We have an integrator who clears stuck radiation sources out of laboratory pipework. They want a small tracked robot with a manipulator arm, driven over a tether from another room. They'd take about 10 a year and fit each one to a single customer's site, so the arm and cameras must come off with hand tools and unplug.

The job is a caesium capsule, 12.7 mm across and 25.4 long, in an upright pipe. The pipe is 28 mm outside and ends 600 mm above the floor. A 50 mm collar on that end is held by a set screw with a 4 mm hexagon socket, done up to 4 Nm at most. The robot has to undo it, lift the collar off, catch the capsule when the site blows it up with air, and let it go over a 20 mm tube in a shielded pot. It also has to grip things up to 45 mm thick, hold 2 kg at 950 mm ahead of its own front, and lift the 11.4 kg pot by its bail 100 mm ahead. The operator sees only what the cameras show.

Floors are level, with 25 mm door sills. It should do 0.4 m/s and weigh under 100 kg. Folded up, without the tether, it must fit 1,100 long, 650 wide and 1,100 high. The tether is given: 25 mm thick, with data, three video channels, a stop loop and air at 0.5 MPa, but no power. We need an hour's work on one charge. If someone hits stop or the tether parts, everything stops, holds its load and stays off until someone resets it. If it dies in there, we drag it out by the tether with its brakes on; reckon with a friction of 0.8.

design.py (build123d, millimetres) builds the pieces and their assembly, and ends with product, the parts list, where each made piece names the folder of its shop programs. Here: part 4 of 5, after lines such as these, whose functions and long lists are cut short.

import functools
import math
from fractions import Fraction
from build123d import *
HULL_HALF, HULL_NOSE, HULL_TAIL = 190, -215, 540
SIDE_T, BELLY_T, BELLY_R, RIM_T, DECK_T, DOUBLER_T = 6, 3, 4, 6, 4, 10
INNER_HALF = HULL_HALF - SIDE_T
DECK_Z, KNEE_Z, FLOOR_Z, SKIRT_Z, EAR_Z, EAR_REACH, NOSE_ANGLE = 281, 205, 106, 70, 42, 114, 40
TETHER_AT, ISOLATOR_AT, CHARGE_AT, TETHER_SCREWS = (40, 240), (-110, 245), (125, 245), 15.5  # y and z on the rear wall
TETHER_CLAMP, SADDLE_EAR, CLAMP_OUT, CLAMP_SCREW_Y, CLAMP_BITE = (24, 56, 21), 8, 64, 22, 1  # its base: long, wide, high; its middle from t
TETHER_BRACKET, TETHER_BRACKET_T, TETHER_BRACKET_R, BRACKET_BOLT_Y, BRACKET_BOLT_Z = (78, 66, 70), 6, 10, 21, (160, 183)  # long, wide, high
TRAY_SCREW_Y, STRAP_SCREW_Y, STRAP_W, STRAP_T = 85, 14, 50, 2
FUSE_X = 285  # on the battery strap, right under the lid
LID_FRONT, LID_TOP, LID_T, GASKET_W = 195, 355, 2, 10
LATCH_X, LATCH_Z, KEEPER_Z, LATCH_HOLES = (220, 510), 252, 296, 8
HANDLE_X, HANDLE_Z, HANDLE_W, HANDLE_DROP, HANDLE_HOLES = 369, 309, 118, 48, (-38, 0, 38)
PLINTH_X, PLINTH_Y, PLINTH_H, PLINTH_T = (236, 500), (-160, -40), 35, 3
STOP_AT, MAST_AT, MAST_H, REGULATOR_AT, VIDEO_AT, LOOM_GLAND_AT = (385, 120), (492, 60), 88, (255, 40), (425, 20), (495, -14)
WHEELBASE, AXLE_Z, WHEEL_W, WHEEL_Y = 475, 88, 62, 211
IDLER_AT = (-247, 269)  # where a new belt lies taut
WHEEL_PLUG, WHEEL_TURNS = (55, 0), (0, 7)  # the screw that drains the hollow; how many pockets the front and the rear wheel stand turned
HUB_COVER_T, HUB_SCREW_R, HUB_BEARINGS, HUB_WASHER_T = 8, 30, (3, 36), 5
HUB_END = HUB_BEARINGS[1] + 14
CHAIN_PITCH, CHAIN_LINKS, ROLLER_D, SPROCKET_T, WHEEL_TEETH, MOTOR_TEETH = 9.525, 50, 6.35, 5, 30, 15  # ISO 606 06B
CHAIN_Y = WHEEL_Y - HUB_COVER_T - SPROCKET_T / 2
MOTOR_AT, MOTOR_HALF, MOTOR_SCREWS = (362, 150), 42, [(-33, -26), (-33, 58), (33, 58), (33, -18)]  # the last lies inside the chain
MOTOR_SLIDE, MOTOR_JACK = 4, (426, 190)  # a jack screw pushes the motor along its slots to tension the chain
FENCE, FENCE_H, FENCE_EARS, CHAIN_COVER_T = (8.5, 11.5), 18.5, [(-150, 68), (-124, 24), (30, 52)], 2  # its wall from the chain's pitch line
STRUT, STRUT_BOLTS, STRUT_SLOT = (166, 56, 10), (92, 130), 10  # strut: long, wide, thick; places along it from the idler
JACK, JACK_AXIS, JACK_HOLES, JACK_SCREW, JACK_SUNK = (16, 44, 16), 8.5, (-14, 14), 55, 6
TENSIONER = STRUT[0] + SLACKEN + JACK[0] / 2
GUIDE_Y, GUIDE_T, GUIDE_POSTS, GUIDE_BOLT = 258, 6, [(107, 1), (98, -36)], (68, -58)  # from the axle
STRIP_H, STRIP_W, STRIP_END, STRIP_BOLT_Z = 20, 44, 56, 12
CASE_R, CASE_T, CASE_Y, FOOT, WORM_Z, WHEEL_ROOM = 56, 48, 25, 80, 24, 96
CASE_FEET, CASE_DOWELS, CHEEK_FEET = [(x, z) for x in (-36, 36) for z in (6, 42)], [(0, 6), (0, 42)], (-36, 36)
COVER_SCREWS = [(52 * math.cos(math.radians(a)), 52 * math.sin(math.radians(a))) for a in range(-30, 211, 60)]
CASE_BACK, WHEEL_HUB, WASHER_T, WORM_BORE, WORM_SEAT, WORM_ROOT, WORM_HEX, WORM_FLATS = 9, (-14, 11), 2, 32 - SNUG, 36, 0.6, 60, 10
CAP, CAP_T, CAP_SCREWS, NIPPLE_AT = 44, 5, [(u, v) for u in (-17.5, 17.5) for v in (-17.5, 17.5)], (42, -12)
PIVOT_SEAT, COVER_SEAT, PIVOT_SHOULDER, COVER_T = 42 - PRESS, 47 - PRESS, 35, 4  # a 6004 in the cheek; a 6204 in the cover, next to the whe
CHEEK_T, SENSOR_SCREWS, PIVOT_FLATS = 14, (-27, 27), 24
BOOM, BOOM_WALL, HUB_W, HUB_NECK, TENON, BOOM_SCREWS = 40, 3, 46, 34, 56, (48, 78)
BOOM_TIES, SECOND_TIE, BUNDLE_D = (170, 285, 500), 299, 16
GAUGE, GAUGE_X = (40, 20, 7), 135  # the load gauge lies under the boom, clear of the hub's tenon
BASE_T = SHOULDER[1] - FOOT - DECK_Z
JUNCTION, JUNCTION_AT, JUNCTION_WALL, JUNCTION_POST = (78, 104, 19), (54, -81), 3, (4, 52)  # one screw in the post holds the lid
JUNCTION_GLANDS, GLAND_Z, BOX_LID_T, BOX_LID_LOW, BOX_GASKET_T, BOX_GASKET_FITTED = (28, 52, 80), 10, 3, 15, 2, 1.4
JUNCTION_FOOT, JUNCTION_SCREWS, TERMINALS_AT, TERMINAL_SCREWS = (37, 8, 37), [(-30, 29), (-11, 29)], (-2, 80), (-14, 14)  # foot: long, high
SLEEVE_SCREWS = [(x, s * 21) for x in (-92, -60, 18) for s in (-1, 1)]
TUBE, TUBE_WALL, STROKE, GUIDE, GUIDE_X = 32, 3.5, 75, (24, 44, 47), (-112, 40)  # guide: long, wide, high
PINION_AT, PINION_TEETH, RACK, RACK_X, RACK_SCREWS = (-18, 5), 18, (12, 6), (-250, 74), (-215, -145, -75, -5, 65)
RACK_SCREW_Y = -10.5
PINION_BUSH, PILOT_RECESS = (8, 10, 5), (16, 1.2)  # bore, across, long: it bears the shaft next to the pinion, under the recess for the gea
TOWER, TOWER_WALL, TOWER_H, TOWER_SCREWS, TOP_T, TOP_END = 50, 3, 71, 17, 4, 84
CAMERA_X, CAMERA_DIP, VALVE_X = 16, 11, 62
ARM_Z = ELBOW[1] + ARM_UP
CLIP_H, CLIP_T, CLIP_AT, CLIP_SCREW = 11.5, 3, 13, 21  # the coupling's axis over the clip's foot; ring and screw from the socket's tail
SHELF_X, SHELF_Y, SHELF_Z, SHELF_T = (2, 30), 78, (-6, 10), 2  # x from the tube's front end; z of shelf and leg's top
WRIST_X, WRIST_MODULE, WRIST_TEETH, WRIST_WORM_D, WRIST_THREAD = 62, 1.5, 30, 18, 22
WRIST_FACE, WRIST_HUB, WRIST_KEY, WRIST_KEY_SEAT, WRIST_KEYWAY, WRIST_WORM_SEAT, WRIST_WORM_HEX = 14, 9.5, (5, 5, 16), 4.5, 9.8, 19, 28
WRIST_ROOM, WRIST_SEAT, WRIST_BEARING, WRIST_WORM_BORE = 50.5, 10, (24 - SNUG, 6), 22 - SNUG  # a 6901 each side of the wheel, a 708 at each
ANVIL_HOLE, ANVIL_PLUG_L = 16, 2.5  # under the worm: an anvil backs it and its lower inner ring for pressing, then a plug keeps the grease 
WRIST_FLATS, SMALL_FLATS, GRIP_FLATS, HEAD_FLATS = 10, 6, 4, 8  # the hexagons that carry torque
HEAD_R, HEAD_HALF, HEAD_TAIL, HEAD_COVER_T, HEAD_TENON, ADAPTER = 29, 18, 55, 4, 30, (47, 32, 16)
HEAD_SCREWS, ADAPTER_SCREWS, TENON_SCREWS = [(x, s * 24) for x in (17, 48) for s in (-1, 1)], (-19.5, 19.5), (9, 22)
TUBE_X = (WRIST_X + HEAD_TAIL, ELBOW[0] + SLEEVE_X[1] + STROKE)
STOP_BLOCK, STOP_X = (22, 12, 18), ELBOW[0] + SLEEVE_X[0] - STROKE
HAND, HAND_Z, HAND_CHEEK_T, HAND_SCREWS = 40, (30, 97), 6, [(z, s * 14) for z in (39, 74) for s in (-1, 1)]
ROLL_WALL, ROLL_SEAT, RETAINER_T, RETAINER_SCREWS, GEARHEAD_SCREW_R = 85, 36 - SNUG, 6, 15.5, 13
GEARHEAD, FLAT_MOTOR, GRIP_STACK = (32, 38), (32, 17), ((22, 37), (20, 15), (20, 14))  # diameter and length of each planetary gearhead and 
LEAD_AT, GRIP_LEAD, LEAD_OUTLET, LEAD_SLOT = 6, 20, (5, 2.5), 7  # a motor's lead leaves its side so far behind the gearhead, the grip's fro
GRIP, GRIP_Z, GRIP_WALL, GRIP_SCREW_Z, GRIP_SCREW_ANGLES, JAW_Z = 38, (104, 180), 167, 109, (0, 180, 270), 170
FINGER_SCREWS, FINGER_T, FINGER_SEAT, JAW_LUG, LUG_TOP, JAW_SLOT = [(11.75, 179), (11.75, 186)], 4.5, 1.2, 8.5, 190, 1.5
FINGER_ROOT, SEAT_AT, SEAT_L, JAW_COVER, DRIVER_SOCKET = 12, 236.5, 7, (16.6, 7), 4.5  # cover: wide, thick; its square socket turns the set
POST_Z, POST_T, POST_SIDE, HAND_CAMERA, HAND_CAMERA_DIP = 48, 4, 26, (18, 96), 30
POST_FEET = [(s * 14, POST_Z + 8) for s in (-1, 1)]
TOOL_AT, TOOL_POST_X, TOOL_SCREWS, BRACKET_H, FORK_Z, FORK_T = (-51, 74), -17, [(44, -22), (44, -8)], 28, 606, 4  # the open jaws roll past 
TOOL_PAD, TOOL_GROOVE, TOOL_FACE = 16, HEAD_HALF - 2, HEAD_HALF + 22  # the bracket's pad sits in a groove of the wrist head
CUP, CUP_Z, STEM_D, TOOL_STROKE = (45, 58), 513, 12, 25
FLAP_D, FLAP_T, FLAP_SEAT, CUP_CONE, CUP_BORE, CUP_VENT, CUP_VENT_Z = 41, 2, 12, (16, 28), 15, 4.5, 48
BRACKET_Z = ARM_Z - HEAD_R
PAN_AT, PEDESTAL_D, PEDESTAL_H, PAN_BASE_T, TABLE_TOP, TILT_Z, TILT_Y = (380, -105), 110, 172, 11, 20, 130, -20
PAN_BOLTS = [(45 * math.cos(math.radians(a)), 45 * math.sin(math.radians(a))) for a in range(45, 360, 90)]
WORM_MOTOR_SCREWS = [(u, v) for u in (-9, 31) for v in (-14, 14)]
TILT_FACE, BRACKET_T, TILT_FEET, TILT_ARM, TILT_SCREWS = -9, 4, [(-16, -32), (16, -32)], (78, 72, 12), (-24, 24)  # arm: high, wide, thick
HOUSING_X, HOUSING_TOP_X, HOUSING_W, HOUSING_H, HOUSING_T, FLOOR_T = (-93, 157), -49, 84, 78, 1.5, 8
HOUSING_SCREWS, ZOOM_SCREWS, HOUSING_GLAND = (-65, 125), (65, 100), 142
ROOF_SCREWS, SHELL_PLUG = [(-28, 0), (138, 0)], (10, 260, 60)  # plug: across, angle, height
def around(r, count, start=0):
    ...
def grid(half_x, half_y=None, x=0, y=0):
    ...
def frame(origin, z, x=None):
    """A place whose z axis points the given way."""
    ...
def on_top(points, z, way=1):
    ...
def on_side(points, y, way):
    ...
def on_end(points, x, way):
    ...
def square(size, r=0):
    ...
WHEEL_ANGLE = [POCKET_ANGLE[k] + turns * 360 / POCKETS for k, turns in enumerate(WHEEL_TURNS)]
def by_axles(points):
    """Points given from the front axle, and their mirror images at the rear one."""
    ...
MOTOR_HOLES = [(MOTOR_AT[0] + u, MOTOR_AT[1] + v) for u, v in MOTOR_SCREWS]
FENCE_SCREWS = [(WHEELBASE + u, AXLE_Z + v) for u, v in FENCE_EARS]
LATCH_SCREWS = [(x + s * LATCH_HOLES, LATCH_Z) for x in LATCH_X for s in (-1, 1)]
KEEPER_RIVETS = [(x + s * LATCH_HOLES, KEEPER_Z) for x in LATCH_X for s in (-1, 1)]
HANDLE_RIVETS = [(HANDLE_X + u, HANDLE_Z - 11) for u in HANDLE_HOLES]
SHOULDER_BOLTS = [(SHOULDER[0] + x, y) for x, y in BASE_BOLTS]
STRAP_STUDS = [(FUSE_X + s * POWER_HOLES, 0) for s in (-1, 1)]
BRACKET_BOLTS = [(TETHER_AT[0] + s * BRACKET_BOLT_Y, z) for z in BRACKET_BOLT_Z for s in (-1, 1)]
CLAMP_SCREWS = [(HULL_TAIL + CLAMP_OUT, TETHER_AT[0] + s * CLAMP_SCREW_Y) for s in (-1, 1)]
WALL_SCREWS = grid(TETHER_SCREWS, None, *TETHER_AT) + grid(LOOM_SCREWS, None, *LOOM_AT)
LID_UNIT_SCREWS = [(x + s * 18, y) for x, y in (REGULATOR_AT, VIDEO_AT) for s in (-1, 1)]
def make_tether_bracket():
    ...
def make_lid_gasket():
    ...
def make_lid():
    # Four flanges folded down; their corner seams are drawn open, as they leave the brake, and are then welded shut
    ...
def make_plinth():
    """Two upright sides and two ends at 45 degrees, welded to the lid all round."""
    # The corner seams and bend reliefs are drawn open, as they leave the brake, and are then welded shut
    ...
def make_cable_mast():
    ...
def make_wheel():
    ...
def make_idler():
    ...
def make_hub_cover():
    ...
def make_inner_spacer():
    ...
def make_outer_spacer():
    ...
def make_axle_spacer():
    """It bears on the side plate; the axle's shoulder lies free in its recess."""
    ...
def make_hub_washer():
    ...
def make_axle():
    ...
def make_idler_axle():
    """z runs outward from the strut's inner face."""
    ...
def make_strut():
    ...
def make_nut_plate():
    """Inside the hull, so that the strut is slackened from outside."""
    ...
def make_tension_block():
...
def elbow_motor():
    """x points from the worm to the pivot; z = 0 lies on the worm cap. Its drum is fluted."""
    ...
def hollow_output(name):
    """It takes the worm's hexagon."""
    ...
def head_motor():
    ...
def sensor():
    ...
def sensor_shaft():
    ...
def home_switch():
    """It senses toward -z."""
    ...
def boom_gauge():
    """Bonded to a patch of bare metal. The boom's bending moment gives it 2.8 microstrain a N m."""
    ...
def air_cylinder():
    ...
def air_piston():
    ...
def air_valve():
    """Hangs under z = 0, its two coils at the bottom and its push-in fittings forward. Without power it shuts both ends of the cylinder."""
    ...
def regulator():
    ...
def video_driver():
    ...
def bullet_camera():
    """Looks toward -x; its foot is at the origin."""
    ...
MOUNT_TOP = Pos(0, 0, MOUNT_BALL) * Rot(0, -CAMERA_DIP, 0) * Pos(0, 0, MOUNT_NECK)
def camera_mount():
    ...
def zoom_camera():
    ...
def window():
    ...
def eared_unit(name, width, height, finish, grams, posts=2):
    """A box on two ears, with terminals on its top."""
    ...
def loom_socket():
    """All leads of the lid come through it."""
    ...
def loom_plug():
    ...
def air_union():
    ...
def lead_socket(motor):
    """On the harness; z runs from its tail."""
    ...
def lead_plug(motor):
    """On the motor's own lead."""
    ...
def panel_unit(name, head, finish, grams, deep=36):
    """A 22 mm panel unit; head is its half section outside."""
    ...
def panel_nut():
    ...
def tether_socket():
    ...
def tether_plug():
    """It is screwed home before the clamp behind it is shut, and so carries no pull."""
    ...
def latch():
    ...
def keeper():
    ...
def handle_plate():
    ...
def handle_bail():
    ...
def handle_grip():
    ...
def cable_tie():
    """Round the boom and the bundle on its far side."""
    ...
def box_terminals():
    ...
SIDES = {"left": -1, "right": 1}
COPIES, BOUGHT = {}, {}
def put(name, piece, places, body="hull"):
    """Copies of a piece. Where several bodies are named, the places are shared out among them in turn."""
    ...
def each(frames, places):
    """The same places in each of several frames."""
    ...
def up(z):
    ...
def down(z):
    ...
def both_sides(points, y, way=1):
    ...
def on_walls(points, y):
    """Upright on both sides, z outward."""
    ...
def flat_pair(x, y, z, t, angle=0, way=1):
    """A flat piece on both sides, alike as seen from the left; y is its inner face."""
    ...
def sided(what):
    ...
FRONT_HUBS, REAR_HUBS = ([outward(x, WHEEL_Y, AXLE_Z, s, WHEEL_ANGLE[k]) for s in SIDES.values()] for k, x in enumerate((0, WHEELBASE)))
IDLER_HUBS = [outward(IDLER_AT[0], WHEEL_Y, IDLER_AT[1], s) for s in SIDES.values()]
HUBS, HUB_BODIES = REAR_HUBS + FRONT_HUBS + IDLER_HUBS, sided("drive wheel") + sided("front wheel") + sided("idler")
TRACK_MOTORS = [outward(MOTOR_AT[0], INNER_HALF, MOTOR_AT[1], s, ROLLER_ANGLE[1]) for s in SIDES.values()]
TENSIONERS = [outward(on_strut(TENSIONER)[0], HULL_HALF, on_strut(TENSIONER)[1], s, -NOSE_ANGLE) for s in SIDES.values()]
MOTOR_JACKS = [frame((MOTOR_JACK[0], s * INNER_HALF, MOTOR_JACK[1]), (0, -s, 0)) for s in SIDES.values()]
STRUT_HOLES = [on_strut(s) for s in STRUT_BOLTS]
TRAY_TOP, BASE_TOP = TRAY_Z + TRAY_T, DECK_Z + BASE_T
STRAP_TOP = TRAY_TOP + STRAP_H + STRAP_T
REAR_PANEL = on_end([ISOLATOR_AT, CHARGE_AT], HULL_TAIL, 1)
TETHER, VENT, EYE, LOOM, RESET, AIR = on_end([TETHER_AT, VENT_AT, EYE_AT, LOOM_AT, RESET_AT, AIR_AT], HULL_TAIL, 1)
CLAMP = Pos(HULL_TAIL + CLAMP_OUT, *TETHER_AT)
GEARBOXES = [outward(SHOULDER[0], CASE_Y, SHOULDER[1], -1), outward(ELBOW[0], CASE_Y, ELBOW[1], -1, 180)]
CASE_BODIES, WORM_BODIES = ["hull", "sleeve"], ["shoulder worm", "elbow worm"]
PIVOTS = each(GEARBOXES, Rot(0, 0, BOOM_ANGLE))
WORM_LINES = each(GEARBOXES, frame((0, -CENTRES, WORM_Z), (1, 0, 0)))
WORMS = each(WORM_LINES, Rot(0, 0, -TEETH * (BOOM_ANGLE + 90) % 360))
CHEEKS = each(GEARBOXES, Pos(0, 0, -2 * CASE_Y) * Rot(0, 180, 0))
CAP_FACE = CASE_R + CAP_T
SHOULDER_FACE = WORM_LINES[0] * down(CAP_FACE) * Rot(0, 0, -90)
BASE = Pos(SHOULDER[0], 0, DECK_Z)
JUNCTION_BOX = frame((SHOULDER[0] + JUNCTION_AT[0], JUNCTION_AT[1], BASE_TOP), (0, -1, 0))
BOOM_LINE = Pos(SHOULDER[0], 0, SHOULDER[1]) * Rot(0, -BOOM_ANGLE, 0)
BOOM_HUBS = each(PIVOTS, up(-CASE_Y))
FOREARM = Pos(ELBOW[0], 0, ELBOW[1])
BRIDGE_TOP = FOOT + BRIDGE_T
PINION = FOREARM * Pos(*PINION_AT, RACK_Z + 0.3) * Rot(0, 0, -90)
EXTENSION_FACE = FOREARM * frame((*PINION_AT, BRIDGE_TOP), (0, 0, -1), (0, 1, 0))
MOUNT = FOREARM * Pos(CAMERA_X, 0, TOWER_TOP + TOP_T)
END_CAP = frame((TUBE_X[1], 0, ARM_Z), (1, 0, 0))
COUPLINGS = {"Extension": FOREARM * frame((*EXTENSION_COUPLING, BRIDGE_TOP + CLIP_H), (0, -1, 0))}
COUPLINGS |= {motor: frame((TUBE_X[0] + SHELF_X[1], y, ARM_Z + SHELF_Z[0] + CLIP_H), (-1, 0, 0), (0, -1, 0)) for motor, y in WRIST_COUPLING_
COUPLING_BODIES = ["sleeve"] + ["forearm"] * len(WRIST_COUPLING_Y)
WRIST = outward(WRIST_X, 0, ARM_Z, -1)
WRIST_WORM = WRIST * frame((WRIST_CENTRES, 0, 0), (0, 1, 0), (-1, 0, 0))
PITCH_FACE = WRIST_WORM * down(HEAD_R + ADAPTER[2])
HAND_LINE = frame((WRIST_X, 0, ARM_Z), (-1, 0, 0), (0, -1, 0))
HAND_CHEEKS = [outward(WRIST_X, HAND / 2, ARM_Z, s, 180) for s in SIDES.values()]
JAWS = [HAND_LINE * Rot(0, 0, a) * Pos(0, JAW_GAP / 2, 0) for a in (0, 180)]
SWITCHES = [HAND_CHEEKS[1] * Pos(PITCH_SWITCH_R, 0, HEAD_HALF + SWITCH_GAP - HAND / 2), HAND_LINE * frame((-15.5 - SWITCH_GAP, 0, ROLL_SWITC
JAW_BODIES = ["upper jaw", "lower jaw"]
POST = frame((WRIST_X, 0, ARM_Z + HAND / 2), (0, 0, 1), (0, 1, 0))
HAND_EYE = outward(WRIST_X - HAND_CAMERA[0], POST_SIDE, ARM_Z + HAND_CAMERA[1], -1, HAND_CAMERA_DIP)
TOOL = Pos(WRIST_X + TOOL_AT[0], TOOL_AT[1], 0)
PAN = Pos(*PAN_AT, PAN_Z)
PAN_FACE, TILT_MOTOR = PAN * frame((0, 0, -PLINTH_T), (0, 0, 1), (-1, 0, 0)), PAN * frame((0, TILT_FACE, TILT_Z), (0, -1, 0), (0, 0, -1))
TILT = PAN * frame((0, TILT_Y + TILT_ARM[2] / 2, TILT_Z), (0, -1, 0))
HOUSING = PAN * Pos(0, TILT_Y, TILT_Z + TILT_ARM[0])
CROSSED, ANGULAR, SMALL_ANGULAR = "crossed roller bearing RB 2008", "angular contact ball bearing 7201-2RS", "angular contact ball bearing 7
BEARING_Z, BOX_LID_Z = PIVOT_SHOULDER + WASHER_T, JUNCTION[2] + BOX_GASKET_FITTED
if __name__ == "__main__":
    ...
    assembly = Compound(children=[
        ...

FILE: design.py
        *put("Strap stud", stud(), on_top(STRAP_STUDS, STRAP_TOP - STRAP_T)),  # Strap stud
        *put("Fuse block", eared_unit("fuse block with 60 A, 10 A and 5 A fuses", 40, 22, "red plastic", 80, 4), Pos(FUSE_X, 0, STRAP_TOP)),  # Fuse block
        *put("Loom socket", loom_socket(), LOOM),  # Loom socket
        *put("Loom plug", loom_plug(), LOOM),  # Loom plug
        *put("Strap nut", nut("ISO10511 M4"), on_top(STRAP_STUDS, STRAP_TOP + 3)),  # Strap nut
        *put("Tether socket", tether_socket(), TETHER),  # Tether socket
        *put("Socket screw", screw("ISO7380 M3x6"), on_end(WALL_SCREWS, HULL_TAIL + 3, 1)),  # Socket screw
        *put("Tether plug", tether_plug(), TETHER),  # Tether plug
        *put("Tow eye", tow_eye(), EYE),  # Tow eye
        *put("Tether bracket", make_tether_bracket(), Pos()),  # Tether bracket
        *put("Bracket bolt", screw("ISO4762 M8x20"), on_end(BRACKET_BOLTS, HULL_TAIL + TETHER_BRACKET_T, 1)),  # Bracket bolt
        *put("Tether clamp", tether_clamp(False), CLAMP * down(0)),  # Tether clamp
        *put("Tether saddle", tether_clamp(True), CLAMP),  # Tether saddle
        *put("Clamp screw", screw("ISO4762 M6x35"), on_top(CLAMP_SCREWS, TETHER_AT[1] + SADDLE_EAR)),  # Clamp screw
        *put("Air union", air_union(), AIR),  # Air union
        *put("Reset button", panel_unit("sealed push button, normally open, 6 A", [(14.5, 0), (14.5, 8, 1), (11, 8), (11, 7)], "grey plastic", 35), RESET),  # Reset button
        *put("Isolator", panel_unit("key isolator switch 24 V 75 A", [(15, 0), (15, 4, 1), (8, 4), (8, 9, 1)], "black plastic", 70), REAR_PANEL[0]),  # Isolator
        *put("Charging socket", panel_unit("capped charging socket 28 V 6 A", [(15, 0), (15, 3), (13, 3), (13, 9, 1)], "black plastic", 30), REAR_PANEL[1]),  # Charging socket
        *put("Panel nut", panel_nut(), each(REAR_PANEL, down(-BELLY_T)) + on_top([STOP_AT], LID_TOP - LID_T, -1) + [VENT * down(-LID_T), RESET * down(-BELLY_T)]),  # Panel nut

        *put("Left track motor", track_motor("left-hand", -1), Pos(MOTOR_AT[0], -INNER_HALF, MOTOR_AT[1])),  # Left track motor
        *put("Right track motor", track_motor("right-hand", 1), Pos(MOTOR_AT[0], INNER_HALF, MOTOR_AT[1])),  # Right track motor
        *put("Left motor shaft", track_motor_shaft("left-hand"), TRACK_MOTORS[0], "left motor"),  # Left motor shaft
        *put("Right motor shaft", track_motor_shaft("right-hand"), TRACK_MOTORS[1], "right motor"),  # Right motor shaft
        *put("Track motor washer", washer("ISO7089 M6"), both_sides(MOTOR_HOLES, HULL_HALF)),  # Track motor washer
        *put("Track motor screw", screw("ISO4017 M6x20"), both_sides(MOTOR_HOLES[:-1], HULL_HALF + 1.6)),  # Track motor screw
        *put("Covered motor screw", screw("ISO4762 M6x20"), both_sides(MOTOR_HOLES[-1:], HULL_HALF + 1.6)),  # Covered motor screw
        *put("Motor sprocket", motor_sprocket(), each(TRACK_MOTORS, up(14)), sided("motor")),  # Motor sprocket
        *put("Sprocket washer", washer("washer DIN 9021 M6"), each(TRACK_MOTORS, up(19)), sided("motor")),  # Sprocket washer
        *put("Sprocket end screw", screw("ISO7380 M6x12"), each(TRACK_MOTORS, up(20.6)), sided("motor")),  # Sprocket end screw
        *put("Chain", chain(), flat_pair(0, CHAIN_Y, 0, 0)),  # Chain
        *put("Chain fence", make_chain_fence(), flat_pair(WHEELBASE, HULL_HALF, AXLE_Z, FENCE_H)),  # Chain fence
        *put("Fence screw", screw("ISO10642 M4x25"), both_sides(FENCE_SCREWS[2:], HULL_HALF + FENCE_H)),  # Fence screw
        *put("Chain cover", make_chain_cover(), flat_pair(WHEELBASE, HULL_HALF + FENCE_H, AXLE_Z, CHAIN_COVER_T)),  # Chain cover
        *put("Chain cover screw", screw("ISO7380 M4x25"), both_sides(FENCE_SCREWS[:2], HULL_HALF + FENCE_H + CHAIN_COVER_T)),  # Chain cover screw
        *put("Axle", make_axle(), on_side([(WHEELBASE, AXLE_Z), (0, AXLE_Z)], 0, -1)),  # Axle
        *put("Axle spacer", make_axle_spacer(), each(HUBS[:4], up(HULL_HALF - WHEEL_Y))),  # Axle spacer
        *put("Wheel", make_wheel(), HUBS[:4], HUB_BODIES[:4]),  # Wheel
        *put("Wheel plug screw", screw("ISO7380 M4x8"), each(HUBS[:4], on_top([WHEEL_PLUG], HUB_END + 4)), HUB_BODIES[:4]),  # Wheel plug screw
        *put("Idler", make_idler(), IDLER_HUBS, HUB_BODIES[4:]),  # Idler
        *put("Hub bearing outer", bearing("BEARING 6204", True), each(HUBS, [up(z) for z in HUB_BEARINGS]), HUB_BODIES),  # Hub bearing outer
        *put("Hub bearing inner", bearing("BEARING 6204", False), each(HUBS, [up(z) for z in HUB_BEARINGS])),  # Hub bearing inner
        *put("Outer spacer", make_outer_spacer(), each(HUBS, up(HUB_BEARINGS[0] + 14)), HUB_BODIES),  # Outer spacer
        *put("Inner spacer", make_inner_spacer(), each(HUBS, up(HUB_BEARINGS[0] + 14))),  # Inner spacer
        *put("Hub cover", make_hub_cover(), each(HUBS, up(-HUB_COVER_T)), HUB_BODIES),  # Hub cover
        *put("Hub cover screw", screw("ISO10642 M5x20"), each(HUBS[2:], on_top(around(HUB_SCREW_R, 4), -HUB_COVER_T, -1)), HUB_BODIES[2:]),  # Hub cover screw
        *put("Wheel sprocket", make_wheel_sprocket(), flat_pair(WHEELBASE, CHAIN_Y - SPROCKET_T / 2, AXLE_Z, SPROCKET_T, WHEEL_ANGLE[1]), HUB_BODIES[:2]),  # Wheel sprocket
        *put("Sprocket screw", screw("ISO7380 M5x20"), each(REAR_HUBS, on_top(around(HUB_SCREW_R, 4), -HUB_COVER_T - SPROCKET_T, -1)), HUB_BODIES[:2]),  # Sprocket screw
        *put("Hub washer", make_hub_washer(), each(HUBS, up(HUB_END)) + both_sides([IDLER_AT], HULL_HALF, -1)),  # Hub washer
        *put("Hub bolt", screw("ISO4017 M10x20"), each(HUBS, up(HUB_END + HUB_WASHER_T)) + both_sides([IDLER_AT], HULL_HALF - HUB_WASHER_T, -1)),  # Hub bolt
        *put("Idler axle", make_idler_axle(), both_sides([IDLER_AT], HULL_HALF)),  # Idler axle
        *put("Strut", make_strut(), flat_pair(IDLER_AT[0], HULL_HALF, IDLER_AT[1], STRUT[2], -NOSE_ANGLE)),  # Strut
        *put("Strut washer", washer("ISO7089 M8"), both_sides(STRUT_HOLES, HULL_HALF + STRUT[2])),  # Strut washer
        *put("Strut bolt", screw("ISO4017 M8x30"), both_sides(STRUT_HOLES, HULL_HALF + STRUT[2] + 1.6)),  # Strut bolt
        *put("Nut plate", make_nut_plate(), flat_pair(IDLER_AT[0], INNER_HALF - STRUT[2], IDLER_AT[1], STRUT[2], -NOSE_ANGLE)),  # Nut plate
        *put("Tension block", make_tension_block(), TENSIONERS + MOTOR_JACKS),  # Tension block
        *put("Tension block screw", screw("ISO4762 M6x16"), each(TENSIONERS + MOTOR_JACKS, on_top([(0, v) for v in JACK_HOLES], JACK[2] - JACK_SUNK))),  # Tension block screw
        *put("Tension screw", screw(f"ISO4017 M8x{JACK_SCREW}"), [block * frame((JACK_SCREW - gap, 0, JACK_AXIS), (1, 0, 0)) for blocks, gap in ((TENSIONERS, TENSIONER - STRUT[0]), (MOTOR_JACKS, MOTOR_JACK[0] - MOTOR_AT[0] - MOTOR_HALF)) for block in blocks]),  # Tension screw
        *put("Tension nut", nut("ISO4035 M8"), each(TENSIONERS + MOTOR_JACKS, on_end([(0, JACK_AXIS)], JACK[0] / 2, 1))),  # Tension nut
        *put("Guide plate", make_guide_plate(), flat_pair(0, GUIDE_Y, AXLE_Z, GUIDE_T) + flat_pair(WHEELBASE, GUIDE_Y, AXLE_Z, GUIDE_T, 0, -1)),  # Guide plate
        *put("Guide post", make_guide_post(), both_sides(by_axles(GUIDE_POSTS), HULL_HALF)),  # Guide post
        *put("Guide screw", screw("ISO4762 M6x80"), both_sides(by_axles(GUIDE_POSTS), GUIDE_Y + GUIDE_T)),  # Guide screw
        *put("Slide strip", make_slide_strip(), [Pos(WHEELBASE / 2, s * GUIDE_Y, AXLE_Z + GUIDE_BOLT[1] - STRIP_BOLT_Z) * Rot(0, 0, 90 + 90 * s) for s in SIDES.values()]),  # Slide strip
        *put("Strip bolt", screw("ISO4017 M6x60"), both_sides(by_axles([GUIDE_BOLT]), GUIDE_Y + GUIDE_T)),  # Strip bolt
        *put("Strip nut", nut("ISO7040 M6"), both_sides(by_axles([GUIDE_BOLT]), GUIDE_Y - STRIP_W, -1)),  # Strip nut
        *put("Track belt", track_belt(), flat_pair(0, WHEEL_Y + WHEEL_W / 2, 0, 0)),  # Track belt

        *put("Shoulder base", make_shoulder_base(), BASE),  # Shoulder base
        *put("Base bolt", screw("ISO4762 M8x30"), on_top(SHOULDER_BOLTS, BASE_TOP)),  # Base bolt
        *put("Shoulder foot screw", screw("ISO4762 M6x16"), each([BASE], on_top(gearbox_feet(1), 6, -1))),  # Shoulder foot screw
        *put("Elbow foot screw", screw("ISO7380 M6x16"), each([FOREARM], on_top(gearbox_feet(-1), BRIDGE_TOP)), "sleeve"),  # Elbow foot screw
        *put("Case dowel", dowel(), each(GEARBOXES, on_side(CASE_DOWELS, 6 - FOOT, -1)), CASE_BODIES),  # Case dowel
        *put("Shoulder case", make_gear_case(), GEARBOXES[0]),  # Shoulder case
        *put("Elbow case", make_gear_case(), GEARBOXES[1], "sleeve"),  # Elbow case
        *put("Shoulder cover", make_gear_cover(), GEARBOXES[0] * up(CASE_T)),  # Shoulder cover
        *put("Elbow cover", make_gear_cover(), GEARBOXES[1] * up(CASE_T), "sleeve"),  # Elbow cover
        *put("Gear cover screw", screw("ISO7380 M4x10"), each(GEARBOXES, on_top(COVER_SCREWS, CASE_T + COVER_T)), CASE_BODIES),  # Gear cover screw
        *put("Grease nipple", grease_nipple(), each(GEARBOXES, on_top([NIPPLE_AT], 0, -1)), CASE_BODIES),  # Grease nipple
        *put("Pivot seal", sold(plain_ring(30, 40, 0, 7), "radial lip seal 30 x 40 x 7 NBR", material="rubber", finish="black rubber"), GEARBOXES, CASE_BODIES),  # Pivot seal
        *put("Pivot cheek", make_pivot_cheek(), CHEEKS, CASE_BODIES),  # Pivot cheek
        *put("Pivot bearing outer", bearing("BEARING 6004", True), each(GEARBOXES, down(-2 * CASE_Y)), CASE_BODIES),  # Pivot bearing outer
        *put("Pivot bearing inner", bearing("BEARING 6004", False), each(GEARBOXES, down(-2 * CASE_Y)), "boom"),  # Pivot bearing inner
        *put("Cover bearing outer", bearing("BEARING 6204", True), each(GEARBOXES, up(BEARING_Z)), CASE_BODIES),  # Cover bearing outer
        *put("Cover bearing inner", bearing("BEARING 6204", False), each(GEARBOXES, up(BEARING_Z)), "boom"),  # Cover bearing inner
        *put("Thrust washer", make_thrust_washer(), each(GEARBOXES, [up(PIVOT_SHOULDER), down(-48)]), "boom"),  # Thrust washer
        *put("Pivot shaft", make_pivot_shaft(), PIVOTS, "boom"),  # Pivot shaft
        *put("Worm wheel", worm_wheel(), each(PIVOTS, up(WORM_Z)), "boom"),  # Worm wheel
        *put("Worm", make_worm(), WORMS, WORM_BODIES),  # Worm
        *put("Worm bearing outer", bearing(ANGULAR, True), each(WORM_LINES, [up(WORM_SEAT), down(-WORM_SEAT)]), CASE_BODIES),  # Worm bearing outer
        *put("Worm bearing inner", bearing(ANGULAR, False), each(WORM_LINES, [up(WORM_SEAT), down(-WORM_SEAT)]), WORM_BODIES),  # Worm bearing inner
        *put("Worm shim", shim(22, 32), each(WORM_LINES, [up(WORM_SEAT + 10), down(-WORM_SEAT - 10)]), CASE_BODIES),  # Worm shim
        *put("Worm cap", make_worm_cap(), each(WORM_LINES, [up(CASE_R), down(-CASE_R)]), CASE_BODIES),  # Worm cap
        *put("Worm cap screw", screw("ISO4762 M4x12"), each(WORM_LINES, on_top(CAP_SCREWS, -CAP_FACE, -1)), CASE_BODIES),  # Worm cap screw

        *put("Shoulder motor", gearmotor(SHOULDER_MOTOR, SHOULDER_STACK, 0, 20, 950, CAP_SCREWS, 4, square(CAP, 4), lead=SHOULDER_LEAD), SHOULDER_FACE),  # Shoulder motor
        *put("Shoulder motor shaft", hollow_output(SHOULDER_MOTOR), WORMS[0] * up(CAP_FACE), "shoulder worm"),  # Shoulder motor shaft
        *put("Shoulder motor screw", screw("ISO4762 M4x16"), each(WORM_LINES[:1], on_top(CAP_SCREWS, CAP_FACE + 5))),  # Shoulder motor screw
        *put("Elbow motor", elbow_motor(), WORM_LINES[1] * up(CAP_FACE), "sleeve"),  # Elbow motor
        *put("Elbow motor output", hollow_output(ELBOW_MOTOR), WORMS[1] * up(CAP_FACE), "elbow worm"),  # Elbow motor output
        *put("Elbow motor screw", screw("ISO4762 M4x30"), each(WORM_LINES[1:], on_top(CAP_SCREWS, CAP_FACE + 18)), "sleeve"),  # Elbow motor screw
        *put("Joint sensor", sensor(), each(CHEEKS, up(CHEEK_T)), CASE_BODIES),  # Joint sensor
        *put("Joint sensor shaft", sensor_shaft(), each(CHEEKS, up(CHEEK_T)), "boom"),  # Joint sensor shaft
        *put("Sensor screw", screw("ISO4762 M3x8"), each(CHEEKS, on_top([(x, 0) for x in SENSOR_SCREWS], CHEEK_T + 3)), CASE_BODIES),  # Sensor screw
        *put("Junction box", make_junction_box(), JUNCTION_BOX),  # Junction box
        *put("Box foot screw", screw("ISO4762 M6x16"), each([BASE], on_top(JUNCTION_FEET, BASE_T + JUNCTION_FOOT[1]))),  # Box foot screw
        *put("Box terminals", box_terminals(), JUNCTION_BOX * Pos(*TERMINALS_AT, JUNCTION_WALL)),  # Box terminals
        *put("Terminal screw", screw("ISO10642 M4x10"), each([JUNCTION_BOX], on_top([(TERMINALS_AT[0] + x, TERMINALS_AT[1]) for x in TERMINAL_SCREWS], 0, -1))),  # Terminal screw
        *put("Box gasket", make_box_gasket(), JUNCTION_BOX * up(JUNCTION[2])),  # Box gasket
        *put("Box lid", make_box_lid(), JUNCTION_BOX * up(BOX_LID_Z)),  # Box lid
        *put("Box screw", screw("ISO7380 M5x10"), JUNCTION_BOX * Pos(*JUNCTION_POST, BOX_LID_Z + BOX_LID_T)),  # Box screw
        *put("Box gland", gland(), each([JUNCTION_BOX], on_end([(y, GLAND_Z) for y in JUNCTION_GLANDS[:-1]], JUNCTION[0] / 2, 1))),  # Box gland
        *put("Motor gland", gland("white plastic"), each([JUNCTION_BOX], on_end([(JUNCTION_GLANDS[-1], GLAND_Z)], JUNCTION[0] / 2, 1))),  # Motor gland
        *put("Boom tube", make_boom_tube(), BOOM_LINE * Rot(90, 0, 0), "boom"),  # Boom tube
        *put("Boom hub", make_boom_hub(), BOOM_HUBS, "boom"),  # Boom hub
        *put("Boom screw", screw("ISO7380 M6x16"), each(BOOM_HUBS, both_sides([(x, 0) for x in BOOM_SCREWS], BOOM / 2)), "boom"),  # Boom screw
        *put("Cable tie", cable_tie(), [BOOM_LINE * Pos(x, 0, 0) for x in (*BOOM_TIES, SECOND_TIE)], "boom"),  # Cable tie
        *put("Boom gauge", boom_gauge(), BOOM_LINE * Pos(GAUGE_X, 0, 0) * down(-BOOM / 2), "boom"),  # Boom gauge

        *put("Sleeve", make_sleeve(), FOREARM, "sleeve"),  # Sleeve
        *put("Tube guide", make_tube_guide(), [FOREARM * Pos(x, 0, 0) for x in GUIDE_X], "sleeve"),  # Tube guide
        *put("Bridge", make_bridge(), FOREARM * up(FOOT), "sleeve"),  # Bridge
        *put("Pinion bush", pinion_bush(), EXTENSION_FACE * up(PILOT_RECESS[1]), "sleeve"),  # Pinion bush
        *put("Sleeve screw", screw("ISO10642 M4x14"), each([FOREARM], on_top(SLEEVE_SCREWS, BRIDGE_TOP)), "sleeve"),  # Sleeve screw
        *put("Extension motor", gearmotor(EXTENSION_MOTOR, (GEARHEAD, FLAT_MOTOR, EXTENSION_BRAKE), 16, 8, 340, GEARHEAD_SCREWS), EXTENSION_FACE, "sleeve"),  # Extension motor
        *put("Extension motor shaft", motor_shaft(EXTENSION_MOTOR, 8, 6.7, SMALL_FLATS, 17.5), EXTENSION_FACE, "extension pinion"),  # Extension motor shaft
        *put("Extension motor screw", screw("ISO10642 M3x12"), each([FOREARM], on_top(EXTENSION_SCREWS, FOOT, -1)), "sleeve"),  # Extension motor screw
        *put("Extension pinion", make_extension_pinion(), PINION, "extension pinion"),  # Extension pinion
        *put("Pinion set screw", screw("ISO4026 M3x4"), each([PINION], on_side([(0, 8.5)], 6.98, 1)), "extension pinion"),  # Pinion set screw
        *put("Tower", make_tower(), FOREARM * Pos(PINION_AT[0], 0, BRIDGE_TOP), "sleeve"),  # Tower
        *put("Tower grommet", grommet(), each([FOREARM * up(BRIDGE_TOP)], on_end([TOWER_GROMMET], PINION_AT[0] + TOWER / 2, 1)), "sleeve"),  # Tower grommet
        *put("Top plate", make_top_plate(), FOREARM * up(TOWER_TOP), "sleeve"),  # Top plate
        *put("Tower screw", screw("ISO4762 M4x80"), each([FOREARM], on_top(TOWER_TIES, TOWER_TOP + TOP_T)), "sleeve"),  # Tower screw
        *put("Air valve", air_valve(), FOREARM * Pos(VALVE_X, 0, TOWER_TOP), "sleeve"),  # Air valve
        *put("Valve screw", screw("ISO7380 M4x10"), each([FOREARM], on_top(VALVE_SCREWS, TOWER_TOP + TOP_T)), "sleeve"),  # Valve screw
        *put("Camera mount", camera_mount(), MOUNT, "sleeve"),  # Camera mount
        *put("Mount screw", camera_screw(8), MOUNT * down(-TOP_T), "sleeve"),  # Mount screw
        *put("Bullet camera", bullet_camera(), [MOUNT * MOUNT_TOP, HAND_EYE], ["sleeve", "hand"]),  # Bullet camera
        *put("Forearm tube", make_forearm_tube(), Pos(TUBE_X[0], 0, ARM_Z), "forearm"),  # Forearm tube
        *put("Rack", make_rack(), FOREARM * Pos(0, RACK_LINE, RACK_Z), "forearm"),  # Rack
        *put("Rack screw", screw("ISO10642 M3x10"), each([FOREARM], on_top([(x, RACK_SCREW_Y) for x in RACK_SCREWS], RACK_Z + RACK[1])), "forearm"),  # Rack screw
        *put("Stop block", make_stop_block(), Pos(STOP_X - STOP_BLOCK[0] / 2, STOP_SCREWS[0][1], ARM_Z + TUBE / 2), "forearm"),  # Stop block
        *put("Stop block screw", screw("ISO4762 M3x20"), on_top(STOP_SCREWS, ARM_Z + TUBE / 2 + STOP_BLOCK[2] - 1), "forearm"),  # Stop block screw
        *put("End cap", make_end_cap(), END_CAP, "forearm"),  # End cap
        *put("End cap screw", screw("ISO10642 M3x8"), both_sides([(TUBE_X[1] - 8, ARM_Z)], TUBE / 2), "forearm"),  # End cap screw
        *put("End cap gland", triple_gland(), END_CAP * up(20), "forearm"),  # End cap gland
        *put("Gland insert", gland_insert(), END_CAP * up(20), "forearm"),  # Gland insert
        *put("Coupling shelf", make_coupling_shelf(), Pos(TUBE_X[0], 0, ARM_Z), "forearm"),  # Coupling shelf
        *put("Coupling clip", coupling_clip(), list(COUPLINGS.values()), COUPLING_BODIES),  # Coupling clip
        *put("Clip screw", screw("ISO7380 M3x6"), each(COUPLINGS.values(), on_side([(0, CLIP_SCREW)], CLIP_T - CLIP_H, 1)), COUPLING_BODIES),  # Clip screw
        *put("Extension lead socket", lead_socket("Extension"), COUPLINGS["Extension"], "sleeve"),  # Extension lead socket
        *put("Extension lead plug", lead_plug("Extension"), COUPLINGS["Extension"], "sleeve"),  # Extension lead plug
        *put("Roll lead socket", lead_socket("Roll"), COUPLINGS["Roll"], "forearm"),  # Roll lead socket
        *put("Roll lead plug", lead_plug("Roll"), COUPLINGS["Roll"], "forearm"),  # Roll lead plug
        *put("Pitch lead socket", lead_socket("Pitch"), COUPLINGS["Pitch"], "forearm"),  # Pitch lead socket
        *put("Pitch lead plug", lead_plug("Pitch"), COUPLINGS["Pitch"], "forearm"),  # Pitch lead plug
        *put("Grip lead socket", lead_socket("Grip"), COUPLINGS["Grip"], "forearm"),  # Grip lead socket
        *put("Grip lead plug", lead_plug("Grip"), COUPLINGS["Grip"], "forearm"),  # Grip lead plug

        *put("Wrist head", make_wrist_head(), WRIST, "forearm"),  # Wrist head
        *put("Tenon screw", screw("ISO7380 M4x14"), [place for y, s in ((-TUBE / 2, -1), (TUBE / 2 + SHELF_T, 1)) for place in on_side([(TUBE_X[0] + x, ARM_Z) for x in TENON_SCREWS], y, s)], "forearm"),  # Tenon screw
        *put("Home flag", make_home_flag(), WRIST * up(-HEAD_HALF), "forearm"),  # Home flag
        *put("Flag screw", screw("ISO10642 M2x5"), each([WRIST], on_top(FLAG_SCREWS, -HEAD_HALF, -1)), "forearm"),  # Flag screw
        *put("Wrist cover", make_wrist_cover(), WRIST * up(HEAD_FACE), "forearm"),  # Wrist cover
        *put("Wrist cover screw", screw("ISO10642 M3x8"), each([WRIST], on_top(HEAD_SCREWS, HEAD_HALF)), "forearm"),  # Wrist cover screw
        *put("Wrist bearing outer", bearing("BEARING 6901", True), [WRIST * up(WRIST_SEAT), WRIST * down(-WRIST_SEAT)], "forearm"),  # Wrist bearing outer
        *put("Wrist bearing inner", bearing("BEARING 6901", False), [WRIST * up(WRIST_SEAT), WRIST * down(-WRIST_SEAT)], "hand"),  # Wrist bearing inner
        *put("Wrist shaft", make_wrist_shaft(), WRIST, "hand"),  # Wrist shaft
        *put("Wrist key", parallel_key(*WRIST_KEY), WRIST * frame((WRIST_KEY_SEAT, 0, 0), (1, 0, 0), (0, 0, 1)), "hand"),  # Wrist key
        *put("Wrist wheel", wrist_wheel(), WRIST, "hand"),  # Wrist wheel
        *put("Wrist worm", make_wrist_worm(), WRIST_WORM, "wrist worm"),  # Wrist worm
        *put("Wrist worm bearing outer", bearing(SMALL_ANGULAR, True), each([WRIST_WORM], [up(WRIST_WORM_SEAT), down(-WRIST_WORM_SEAT)]), "forearm"),  # Wrist worm bearing outer
        *put("Wrist worm bearing inner", bearing(SMALL_ANGULAR, False), each([WRIST_WORM], [up(WRIST_WORM_SEAT), down(-WRIST_WORM_SEAT)]), "wrist worm"),  # Wrist worm bearing inner
        *put("Wrist shim", shim(16, 22), WRIST_WORM * up(WRIST_WORM_SEAT + 7), "forearm"),  # Wrist shim
        *put("Wrist head plug", cable_bush(ANVIL_HOLE, 0, ANVIL_PLUG_L), WRIST_WORM * down(-HEAD_R), "forearm"),  # Wrist head plug
        *put("Wrist adapter", make_wrist_adapter(), WRIST_WORM * up(HEAD_R), "forearm"),  # Wrist adapter
        *put("Wrist coupling", make_wrist_coupling(), WRIST_WORM * up(WRIST_WORM_HEX), "wrist worm"),  # Wrist coupling
        *put("Pitch motor", gearmotor(PITCH_MOTOR, (GEARHEAD, FLAT_MOTOR), 14, 8, 300, [(x, 0) for x in ADAPTER_SCREWS], 3, adapter_outline(), "zinc steel"), PITCH_FACE, "forearm"),  # Pitch motor
        *put("Pitch motor shaft", motor_shaft(PITCH_MOTOR, 8, 2.8, SMALL_FLATS, 9.5), PITCH_FACE, "wrist worm"),  # Pitch motor shaft
        *put("Pitch motor screw", screw("ISO4762 M3x25"), each([PITCH_FACE], on_top([(x, 0) for x in ADAPTER_SCREWS], -5, -1)), "forearm"),  # Pitch motor screw
        *put("Hand cheek", make_hand_cheek(), HAND_CHEEKS, "hand"),  # Hand cheek
        *put("Hand cheek screw", screw("ISO10642 M4x12"), each(HAND_CHEEKS, on_top(HAND_SCREWS, HAND_CHEEK_T)), "hand"),  # Hand cheek screw
        *put("Roll housing", make_roll_housing(), HAND_LINE, "hand"),  # Roll housing
        *put("Home switch", home_switch(), SWITCHES, "hand"),  # Home switch
        *put("Roll motor", gearmotor(ROLL_MOTOR, (GEARHEAD, FLAT_MOTOR), 16, 8, 295, GEARHEAD_SCREWS), HAND_LINE * up(ROLL_WALL), "hand"),  # Roll motor
        *put("Roll motor shaft", motor_shaft(ROLL_MOTOR, 8, 4, SMALL_FLATS, 11.5, 3), HAND_LINE * up(ROLL_WALL), "gripper"),  # Roll motor shaft
        *put("Roll motor screw", screw("ISO10642 M3x8"), each([HAND_LINE], on_top(GEARHEAD_SCREWS, ROLL_WALL + 3)), "hand"),  # Roll motor screw
        *put("Crossed roller outer", bearing(CROSSED, True), [HAND_LINE * up(HAND_Z[1] - 8), PAN * up(PAN_BASE_T - 8)], ["hand", "hull"]),  # Crossed roller outer
        *put("Crossed roller inner", bearing(CROSSED, False), [HAND_LINE * up(HAND_Z[1] - 8), PAN * up(PAN_BASE_T - 8)], ["gripper", "pedestal"]),  # Crossed roller inner
        *put("Roll retainer", make_roll_retainer(), HAND_LINE * up(HAND_Z[1]), "hand"),  # Roll retainer
        *put("Retainer screw", screw("ISO10642 M3x12"), each([HAND_LINE], on_top(grid(RETAINER_SCREWS), HAND_Z[1] + RETAINER_T)), "hand"),  # Retainer screw
        *put("Roll hub", make_roll_hub(), HAND_LINE, "gripper"),  # Roll hub
        *put("Roll hub washer", washer("washer DIN 9021 M3"), HAND_LINE * up(HAND_Z[1]), "gripper"),  # Roll hub washer
        *put("Roll hub screw", screw("ISO7380 M3x8"), HAND_LINE * up(HAND_Z[1] + 0.8), "gripper"),  # Roll hub screw
        *put("Gripper body", make_gripper_body(), HAND_LINE, "gripper"),  # Gripper body
        *put("Gripper screw", screw("ISO7380 M3x8"), each([HAND_LINE], gripper_screws(GRIP / 2)), "gripper"),  # Gripper screw
        *put("Cable bush", cable_bush(6, 4, 3, True), each([HAND_LINE], on_side([(0, GRIP_LEAD_Z)], GRIP / 2, 1)), "gripper"),  # Cable bush
        *put("Grip motor", gearmotor(GRIP_MOTOR, GRIP_STACK, 10, 6, 160, GRIP_MOTOR_SCREWS, 2, lead=GRIP_LEAD), HAND_LINE * up(GRIP_WALL), "gripper"),  # Grip motor
        *put("Grip motor shaft", motor_shaft(GRIP_MOTOR, 6, 3.2, GRIP_FLATS, 12), HAND_LINE * up(GRIP_WALL), "grip pinion"),  # Grip motor shaft
        *put("Grip motor screw", screw("ISO10642 M2x8"), each([HAND_LINE], on_top(GRIP_MOTOR_SCREWS, JAW_Z)), "gripper"),  # Grip motor screw
        *put("Grip pinion", make_grip_pinion(), HAND_LINE * up(JAW_Z + 0.2), "grip pinion"),  # Grip pinion
        *put("Jaw rack", make_jaw_rack(), JAWS, JAW_BODIES),  # Jaw rack
        *put("Jaw stop screw", screw("ISO7380 M3x5"), [HAND_LINE * on_end([(0, (JAW_Z + GRIP_Z[1]) / 2)], s * GRIP / 2, s)[0] for s in (1, -1)], "gripper"),  # Jaw stop screw
        *put("Jaw cover", make_jaw_cover(), HAND_LINE * up(GRIP_Z[1]), "gripper"),  # Jaw cover
        *put("Jaw cover screw", screw("ISO10642 M3x12"), each([HAND_LINE], on_top(JAW_SCREWS, GRIP_Z[1] + JAW_COVER[1])), "gripper"),  # Jaw cover screw
        *put("Finger", make_finger(), each(JAWS, frame((0, 0, 0), (0, 1, 0), (-1, 0, 0))), JAW_BODIES),  # Finger
        *put("Finger screw", screw("ISO4762 M3x12"), each(JAWS, on_side(FINGER_SCREWS, FINGER_ROOT, 1)), JAW_BODIES),  # Finger screw
        *put("Camera post", make_camera_post(), POST, "hand"),  # Camera post
        *put("Camera post screw", screw("ISO7380 M3x10"), each([POST], on_top(POST_FEET, POST_T)), "hand"),  # Camera post screw
        *put("Hand camera screw", camera_screw(8), HAND_EYE * down(-POST_T), "hand"),  # Hand camera screw

        *put("Tool bracket", make_tool_bracket(), Pos(WRIST_X, 0, BRACKET_Z), "forearm"),  # Tool bracket
        *put("Tool bracket screw", screw("ISO4762 M4x30"), each([WRIST], on_top(TOOL_SCREWS, -TOOL_FACE, -1)), "forearm"),  # Tool bracket screw
        *put("Air cylinder", air_cylinder(), TOOL * up(BRACKET_Z + BRACKET_H), "forearm"),  # Air cylinder
        *put("Air piston", air_piston(), TOOL * up(BRACKET_Z + BRACKET_H), "tool"),  # Air piston
        *put("Tool post", make_tool_post(), Pos(WRIST_X + TOOL_POST_X, TOOL_AT[1], FORK_Z + FORK_T), "forearm"),  # Tool post
        *put("Tool post screw", screw("ISO4762 M4x35"), each([Pos(WRIST_X, 0, 0)], on_top(POST_SCREWS, BRACKET_Z + BRACKET_H)), "forearm"),  # Tool post screw
        *put("Tool fork", make_tool_fork(), TOOL * up(FORK_Z), "forearm"),  # Tool fork
        *put("Tool fork screw", screw("ISO7380 M4x10"), each([Pos(WRIST_X, 0, 0)], on_top(POST_SCREWS, FORK_Z, -1)), "forearm"),  # Tool fork screw
        *put("Tool stem", make_tool_stem(), TOOL * up(CUP_Z + CUP[1]), "tool"),  # Tool stem
        *put("Catching cup", make_catching_cup(), TOOL * up(CUP_Z), "tool"),  # Catching cup
        *put("Cup screw", screw("ISO7380 M6x16"), TOOL * down(CUP_Z + CUP[1] - 6), "tool"),  # Cup screw
        *put("Cup flap", make_cup_flap(), TOOL * up(CUP_Z + FLAP_SEAT - FLAP_T), "tool"),  # Cup flap

        *put("Lid gasket", make_lid_gasket(), up(DECK_Z)),  # Lid gasket
        *put("Lid", make_lid(), Pos()),  # Lid
        *put("Plinth", make_plinth(), up(LID_TOP)),  # Plinth
        *put("Keeper", keeper(), on_walls([(x, KEEPER_Z) for x in LATCH_X], HULL_HALF)),  # Keeper
        *put("Keeper rivet", rivet(3.5), both_sides(KEEPER_RIVETS, HULL_HALF + 1.5)),  # Keeper rivet
        *put("Latch", latch(), on_walls([(x, LATCH_Z) for x in LATCH_X], HULL_HALF)),  # Latch
        *put("Latch screw", screw("ISO7380 M4x8"), both_sides(LATCH_SCREWS, HULL_HALF + 1.5)),  # Latch screw
        *put("Handle plate", handle_plate(), on_walls([(HANDLE_X, HANDLE_Z)], HULL_HALF)),  # Handle plate
        *put("Handle bail", handle_bail(), on_walls([(HANDLE_X, HANDLE_Z)], HULL_HALF), sided("handle")),  # Handle bail
        *put("Handle grip", handle_grip(), on_walls([(HANDLE_X, HANDLE_Z)], HULL_HALF), sided("handle")),  # Handle grip
        *put("Handle rivet", rivet(4), both_sides(HANDLE_RIVETS, HULL_HALF + 2)),  # Handle rivet
        *put("Stop button", panel_unit("emergency stop button, latching, twist to release, two normally closed contacts, 6 A", [(14, 0), (14, 10), (9, 10), (9, 16), (20, 16, 1), (20, 26, 4)], "red plastic", 55), Pos(*STOP_AT, LID_TOP)),  # Stop button
        *put("Cable mast", make_cable_mast(), Pos(*MAST_AT, LID_TOP)),  # Cable mast
        *put("Mast bush", cable_bush(9, 5.4, 16), on_end([(MAST_AT[1], LID_TOP + MAST_H - 12)], MAST_AT[0] + 8, 1)),  # Mast bush
        *put("Mast washer", washer("washer DIN 9021 M6"), on_top([MAST_AT], LID_TOP - LID_T, -1)),  # Mast washer
        *put("Mast screw", screw("ISO7380 M6x12"), on_top([MAST_AT], LID_TOP - LID_T - 1.6, -1)),  # Mast screw
        *put("Breather", panel_unit("breather vent M22 with membrane", [(14, 0), (14, 5, 1)], "black plastic", 10, 13), VENT),  # Breather
        *put("Loom gland", loom_gland(), Pos(*LOOM_GLAND_AT, LID_TOP)),  # Loom gland
        *put("Gland nut", gland_nut(), on_top([LOOM_GLAND_AT], LID_TOP - LID_T, -1)),  # Gland nut
        *put("Air regulator", regulator(), Pos(*REGULATOR_AT, LID_TOP)),  # Air regulator
        *put("Video driver", video_driver(), Pos(*VIDEO_AT, LID_TOP)),  # Video driver
        *put("Lid unit screw", screw("ISO7380 M4x8"), on_top(LID_UNIT_SCREWS, LID_TOP - LID_T, -1)),  # Lid unit screw
        *put("Head motor", head_motor(), [PAN_FACE, TILT_MOTOR], ["hull", "pedestal"]),  # Head motor
        *put("Head motor shaft", motor_shaft(HEAD_MOTOR, 11, 5, HEAD_FLATS, 16.5, 4), [PAN_FACE, TILT_MOTOR * Rot(0, 0, 90)], ["pedestal", "camera"]),  # Head motor shaft
        *put("Head motor screw", screw("ISO10642 M3x8"), each([PAN_FACE], on_top(WORM_MOTOR_SCREWS, PLINTH_T)) + each([TILT_MOTOR], on_top(WORM_MOTOR_SCREWS, BRACKET_T)), ["hull", "pedestal"]),  # Head motor screw
        *put("Head washer", washer("washer DIN 9021 M4"), [PAN * up(TABLE_SEAT), TILT * up(TILT_ARM[2])], ["pedestal", "camera"]),  # Head washer
        *put("Head end screw", screw("ISO7380 M4x8"), [PAN * up(TABLE_SEAT + 1), TILT * up(TILT_ARM[2] + 1)], ["pedestal", "camera"]),  # Head end screw
        *put("Pan base", make_pan_base(), PAN),  # Pan base
        *put("Pan base screw", screw("ISO7380 M6x12"), each([PAN], on_top(PAN_BOLTS, -PLINTH_T, -1))),  # Pan base screw
        *put("Turntable", make_turntable(), PAN, "pedestal"),  # Turntable
        *put("Tilt bracket", make_tilt_bracket(), PAN, "pedestal"),  # Tilt bracket
        *put("Tilt bracket screw", screw("ISO4762 M4x10"), each([PAN], on_top(TILT_FEET, TABLE_TOP + BRACKET_T)), "pedestal"),  # Tilt bracket screw
        *put("Pedestal shell", make_pedestal_shell(), PAN, "pedestal"),  # Pedestal shell
        *put("Shell screw", screw("ISO7380 M3x8"), [PAN * place * up(PEDESTAL_D / 2 - TABLE_R) for place in SHELL_SCREWS], "pedestal"),  # Shell screw
        *put("Shell plug", cable_bush(SHELL_PLUG[0], 0, 4), PAN * SHELL_PLUG_PLACE, "pedestal"),  # Shell plug
        *put("Tilt arm", make_tilt_arm(), TILT, "camera"),  # Tilt arm
        *put("Housing floor", make_housing_floor(), HOUSING, "camera"),  # Housing floor
        *put("Tilt arm screw", screw("ISO10642 M5x16"), each([HOUSING], on_top([(x, 0) for x in TILT_SCREWS], FLOOR_T)), "camera"),  # Tilt arm screw

        *put("Zoom camera", zoom_camera(), HOUSING, "camera"),  # Zoom camera
        *put("Zoom camera screw", camera_screw(10), each([HOUSING], on_top([(x, 0) for x in ZOOM_SCREWS], 0, -1)), "camera"),  # Zoom camera screw
        *put("Housing gland", gland(), HOUSING * Pos(HOUSING_GLAND, 0, 0) * down(0), "camera"),  # Housing gland
        *put("Camera housing", make_camera_housing(), HOUSING, "camera"),  # Camera housing
        *put("Roof screw", screw("ISO7380 M4x8"), each([HOUSING], on_top(ROOF_SCREWS, HOUSING_H)), "camera"),  # Roof screw
        *put("Roof nut", nut("ISO10511 M4"), each([HOUSING], on_top(ROOF_SCREWS, HOUSING_H - HOUSING_T, -1)), "camera"),  # Roof nut
        *put("Window", window(), HOUSING * frame((HOUSING_TOP_X + HOUSING_T, 0, LENS_Z), (1, 0, 0)), "camera"),  # Window
        *put("Housing screw", screw("ISO7380 M3x6"), each([HOUSING], both_sides([(x, FLOOR_T / 2) for x in HOUSING_SCREWS], HOUSING_W / 2)), "camera"),  # Housing screw
    ])

    # ------------------------------------------------------------ what is made, of what
    RED, DARK_RED, BLACK = "#9a3526 paint", "#6b2c24 paint", "#26252a paint"
    SHEET, BAR, STEEL, ACETAL = "aluminium 5052-H32", "aluminium 6061-T6", "steel C45", "acetal (POM)"
    MADE = [
        (SHEET, RED, ["Belly", "Side plate", "Rim", "Doubler", "Tail doubler", "Nose deck", "Deck", "Lid", "Plinth", "Guide plate", "Chain cover", "Camera housing"]),
        (SHEET, "aluminium", ["Tray", "Battery strap", "Top plate", "Coupling shelf"]),
        (BAR, RED, ["Axle tube", "Bearer", "Wheel", "Shoulder base", "Shoulder case", "Pivot cheek", "Boom tube", "Sleeve", "Bridge", "Tower", "Tilt arm", "Housing floor", "Guide post", "Chain fence"]),
        (BAR, DARK_RED, ["Junction box", "Box lid", "Shoulder cover"]),
        (BAR, BLACK, ["Elbow case", "Elbow cover", "Worm cap", "Idler", "Roll retainer", "Tool stem", "Cable mast"]),
        (BAR, "aluminium", ["Hub cover", "Outer spacer", "Boom hub", "Forearm tube", "Wrist head", "Wrist cover", "Wrist adapter", "Hand cheek", "Roll housing", "Gripper body", "Tool bracket", "Tool post", "Turntable"]),
        (BAR, "#a8a592 paint", ["Pan base"]),
        (STEEL, "blackened steel", ["Axle", "Idler axle", "Axle spacer", "Inner spacer", "Tension block", "Wheel sprocket", "Pivot shaft", "Thrust washer", "Wrist coupling", "Wrist shaft", "Roll hub", "Rack", "Extension pinion", "Jaw rack", "Grip pinion"]),
        ("mild steel S235", BLACK, ["Strut"]),
        ("mild steel S235", "zinc steel", ["Nut plate", "Home flag"]),
        ("structural steel S355", BLACK, ["Tether bracket"]),
        ("structural steel S355", "zinc steel", ["Tilt bracket", "Camera post"]),
        ("alloy steel 42CrMo4", "nickel", ["Finger", "Set screw driver"]),
        ("stainless steel 303", "stainless steel", ["Hub washer", "Catching cup"]),
        ("stainless steel 304", "stainless steel", ["Tool fork"]),
        ("case-hardening steel 16MnCr5", "steel", ["Worm", "Wrist worm"]),
        ("brass C360", "brass", ["Driver rest", "Stop block", "Jaw cover"]),
        (ACETAL, "#2a282e plastic", ["Slide strip", "Tube guide"]),
        (ACETAL, "#e6e2cc plastic", ["End cap"]),
        ("PA12", "#a8a592 paint", ["Pedestal shell"]),
        ("rubber EPDM", "black rubber", ["Cup flap"]),
        ("foam", "black rubber", ["Lid gasket", "Box gasket", "Battery pad", "Battery end pad"]),
        ("FR4", "green", ["Control board"]),
    ]
    SHARED = {"Shoulder case": "Gear case", "Elbow case": "Gear case", "Shoulder cover": "Gear cover", "Elbow cover": "Gear cover"}
    pieces = {name: {"folder": SHARED.get(name, name).lower().replace(" ", "_"), "material": material, "finish": finish} for material, finish, names in MADE for name in names} | BOUGHT

    def named(name, share=(0, 1)):
        """The copies of a piece; share (k, n) takes the k-th of n equal lots."""
        count = len(COPIES[name])
        return [f"{name}-{k + 1}" for k in range(count) if k * share[1] // count == share[0]]

    def place_of(copy):
        name, _, number = copy.rpartition("-")
        return COPIES[name][int(number) - 1][0]

    def rounded(values):
        return [round(v, 4) + 0.0 for v in values]

    def axis_of(copy, way=1):
        return rounded(Plane(place_of(copy)).z_dir * way)

    bodies = {}
    for name, copies in COPIES.items():
        for k, (_, body) in enumerate(copies):
            bodies.setdefault(body, []).append(f"{name}-{k + 1}")

    def joined(many, few, how):
        """Joins each copy of one piece to the copy of another that it belongs to."""
        many, few = named(many) if isinstance(many, str) else many, named(few) if isinstance(few, str) else few
        return [[copy, few[k * len(few) // len(many)], how] for k, copy in enumerate(many)]

    joins = [
        # The hull is TIG welded; so is the plinth, to the lid.
        *joined("Side plate", "Belly", "weld"), *joined("Side plate", "Rim", "weld"), ["Belly-1", "Rim-1", "weld"], ["Doubler-1", "Rim-1", "weld"], ["Tail doubler-1", "Belly-1", "weld"], ["Tail doubler-1", "Rim-1", "weld"],
        *joined("Bearer", "Belly", "weld"), *[[tube, plate, "weld"] for tube in named("Axle tube") for plate in named("Side plate")], ["Plinth-1", "Lid-1", "weld"],
        *joined("Standoff", "Tray", "press"), *joined("Strap stud", "Battery strap", "press"), ["Lid gasket-1", "Deck-1", "glue"], ["Box gasket-1", "Junction box-1", "glue"], ["Tie mount-1", "Deck-1", "glue"], ["Window-1", "Camera housing-1", "glue"],
        ["Battery pad-1", "Battery strap-1", "glue"], *joined("Battery end pad", "Battery strap", "glue"), *joined("Edge trim", "Tray", "glue"), ["Cup flap-1", "Catching cup-1", "glue"], ["Rest magnet-1", "Driver rest-1", "glue"], ["Set screw driver-1", "Rest magnet-1", "magnet"],
        *joined("Cable tie", "Boom tube", "tie"), ["Tower grommet-1", "Tower-1", "snap"], ["Cable bush-1", "Gripper body-1", "press"], ["Mast bush-1", "Cable mast-1", "press"],
        ["Shell plug-1", "Pedestal shell-1", "press"], ["Boom gauge-1", "Boom tube-1", "glue"], *joined([f"{motor} lead socket-1" for motor in COUPLINGS], "Coupling clip", "clamp"),
        *joined("Hub bearing outer", named("Wheel") + named("Idler"), "press"),
        *joined("Case dowel", ["Shoulder case-1", "Elbow case-1"], "press"), *joined("Pivot seal", ["Shoulder case-1", "Elbow case-1"], "press"),
        *joined("Pivot bearing outer", "Pivot cheek", "press"), *joined("Cover bearing outer", ["Shoulder cover-1", "Elbow cover-1"], "press"), *joined("Cover bearing inner", "Pivot shaft", "press"),
        *joined("Pivot bearing inner", "Pivot shaft", "press"), *joined("Worm bearing inner", "Worm", "press"), *joined("Wrist worm bearing inner", "Wrist worm", "press"),
        *joined("Worm bearing outer", ["Shoulder case-1", "Elbow case-1"], "press"), *joined("Wrist worm bearing outer", "Wrist head", "press"), ["Wrist head plug-1", "Wrist head-1", "press"],
        *joined("Wrist bearing inner", "Wrist shaft", "press"), *joined("Wrist bearing outer", ["Wrist cover-1", "Wrist head-1"], "press"), ["Wrist wheel-1", "Wrist shaft-1", "press"],
        *joined("Crossed roller outer", ["Roll housing-1", "Pan base-1"], "press"), ["Pinion bush-1", "Bridge-1", "press"],
        # Retaining compound
        *joined("Joint sensor shaft", "Pivot shaft", "glue"), *joined("Crossed roller inner", ["Roll hub-1", "Turntable-1"], "glue"), *joined("Home switch", ["Hand cheek-2", "Roll retainer-1"], "glue"),
    ]

    # ------------------------------------------------------------ joints and drives
    X, Y, Z, FORWARD, LEFT, DOWN = [1, 0, 0], [0, 1, 0], [0, 0, 1], [-1, 0, 0], [0, -1, 0], [0, 0, -1]

    def joint(name, kind, on, moves, place, axis, limits=None, **more):
        return {"name": name, "type": kind, "on": on, "moves": moves, "at": rounded(place.position), "axis": axis, **({"range": limits} if limits else {}), **more}

    joints, couples, drives = [], [], []
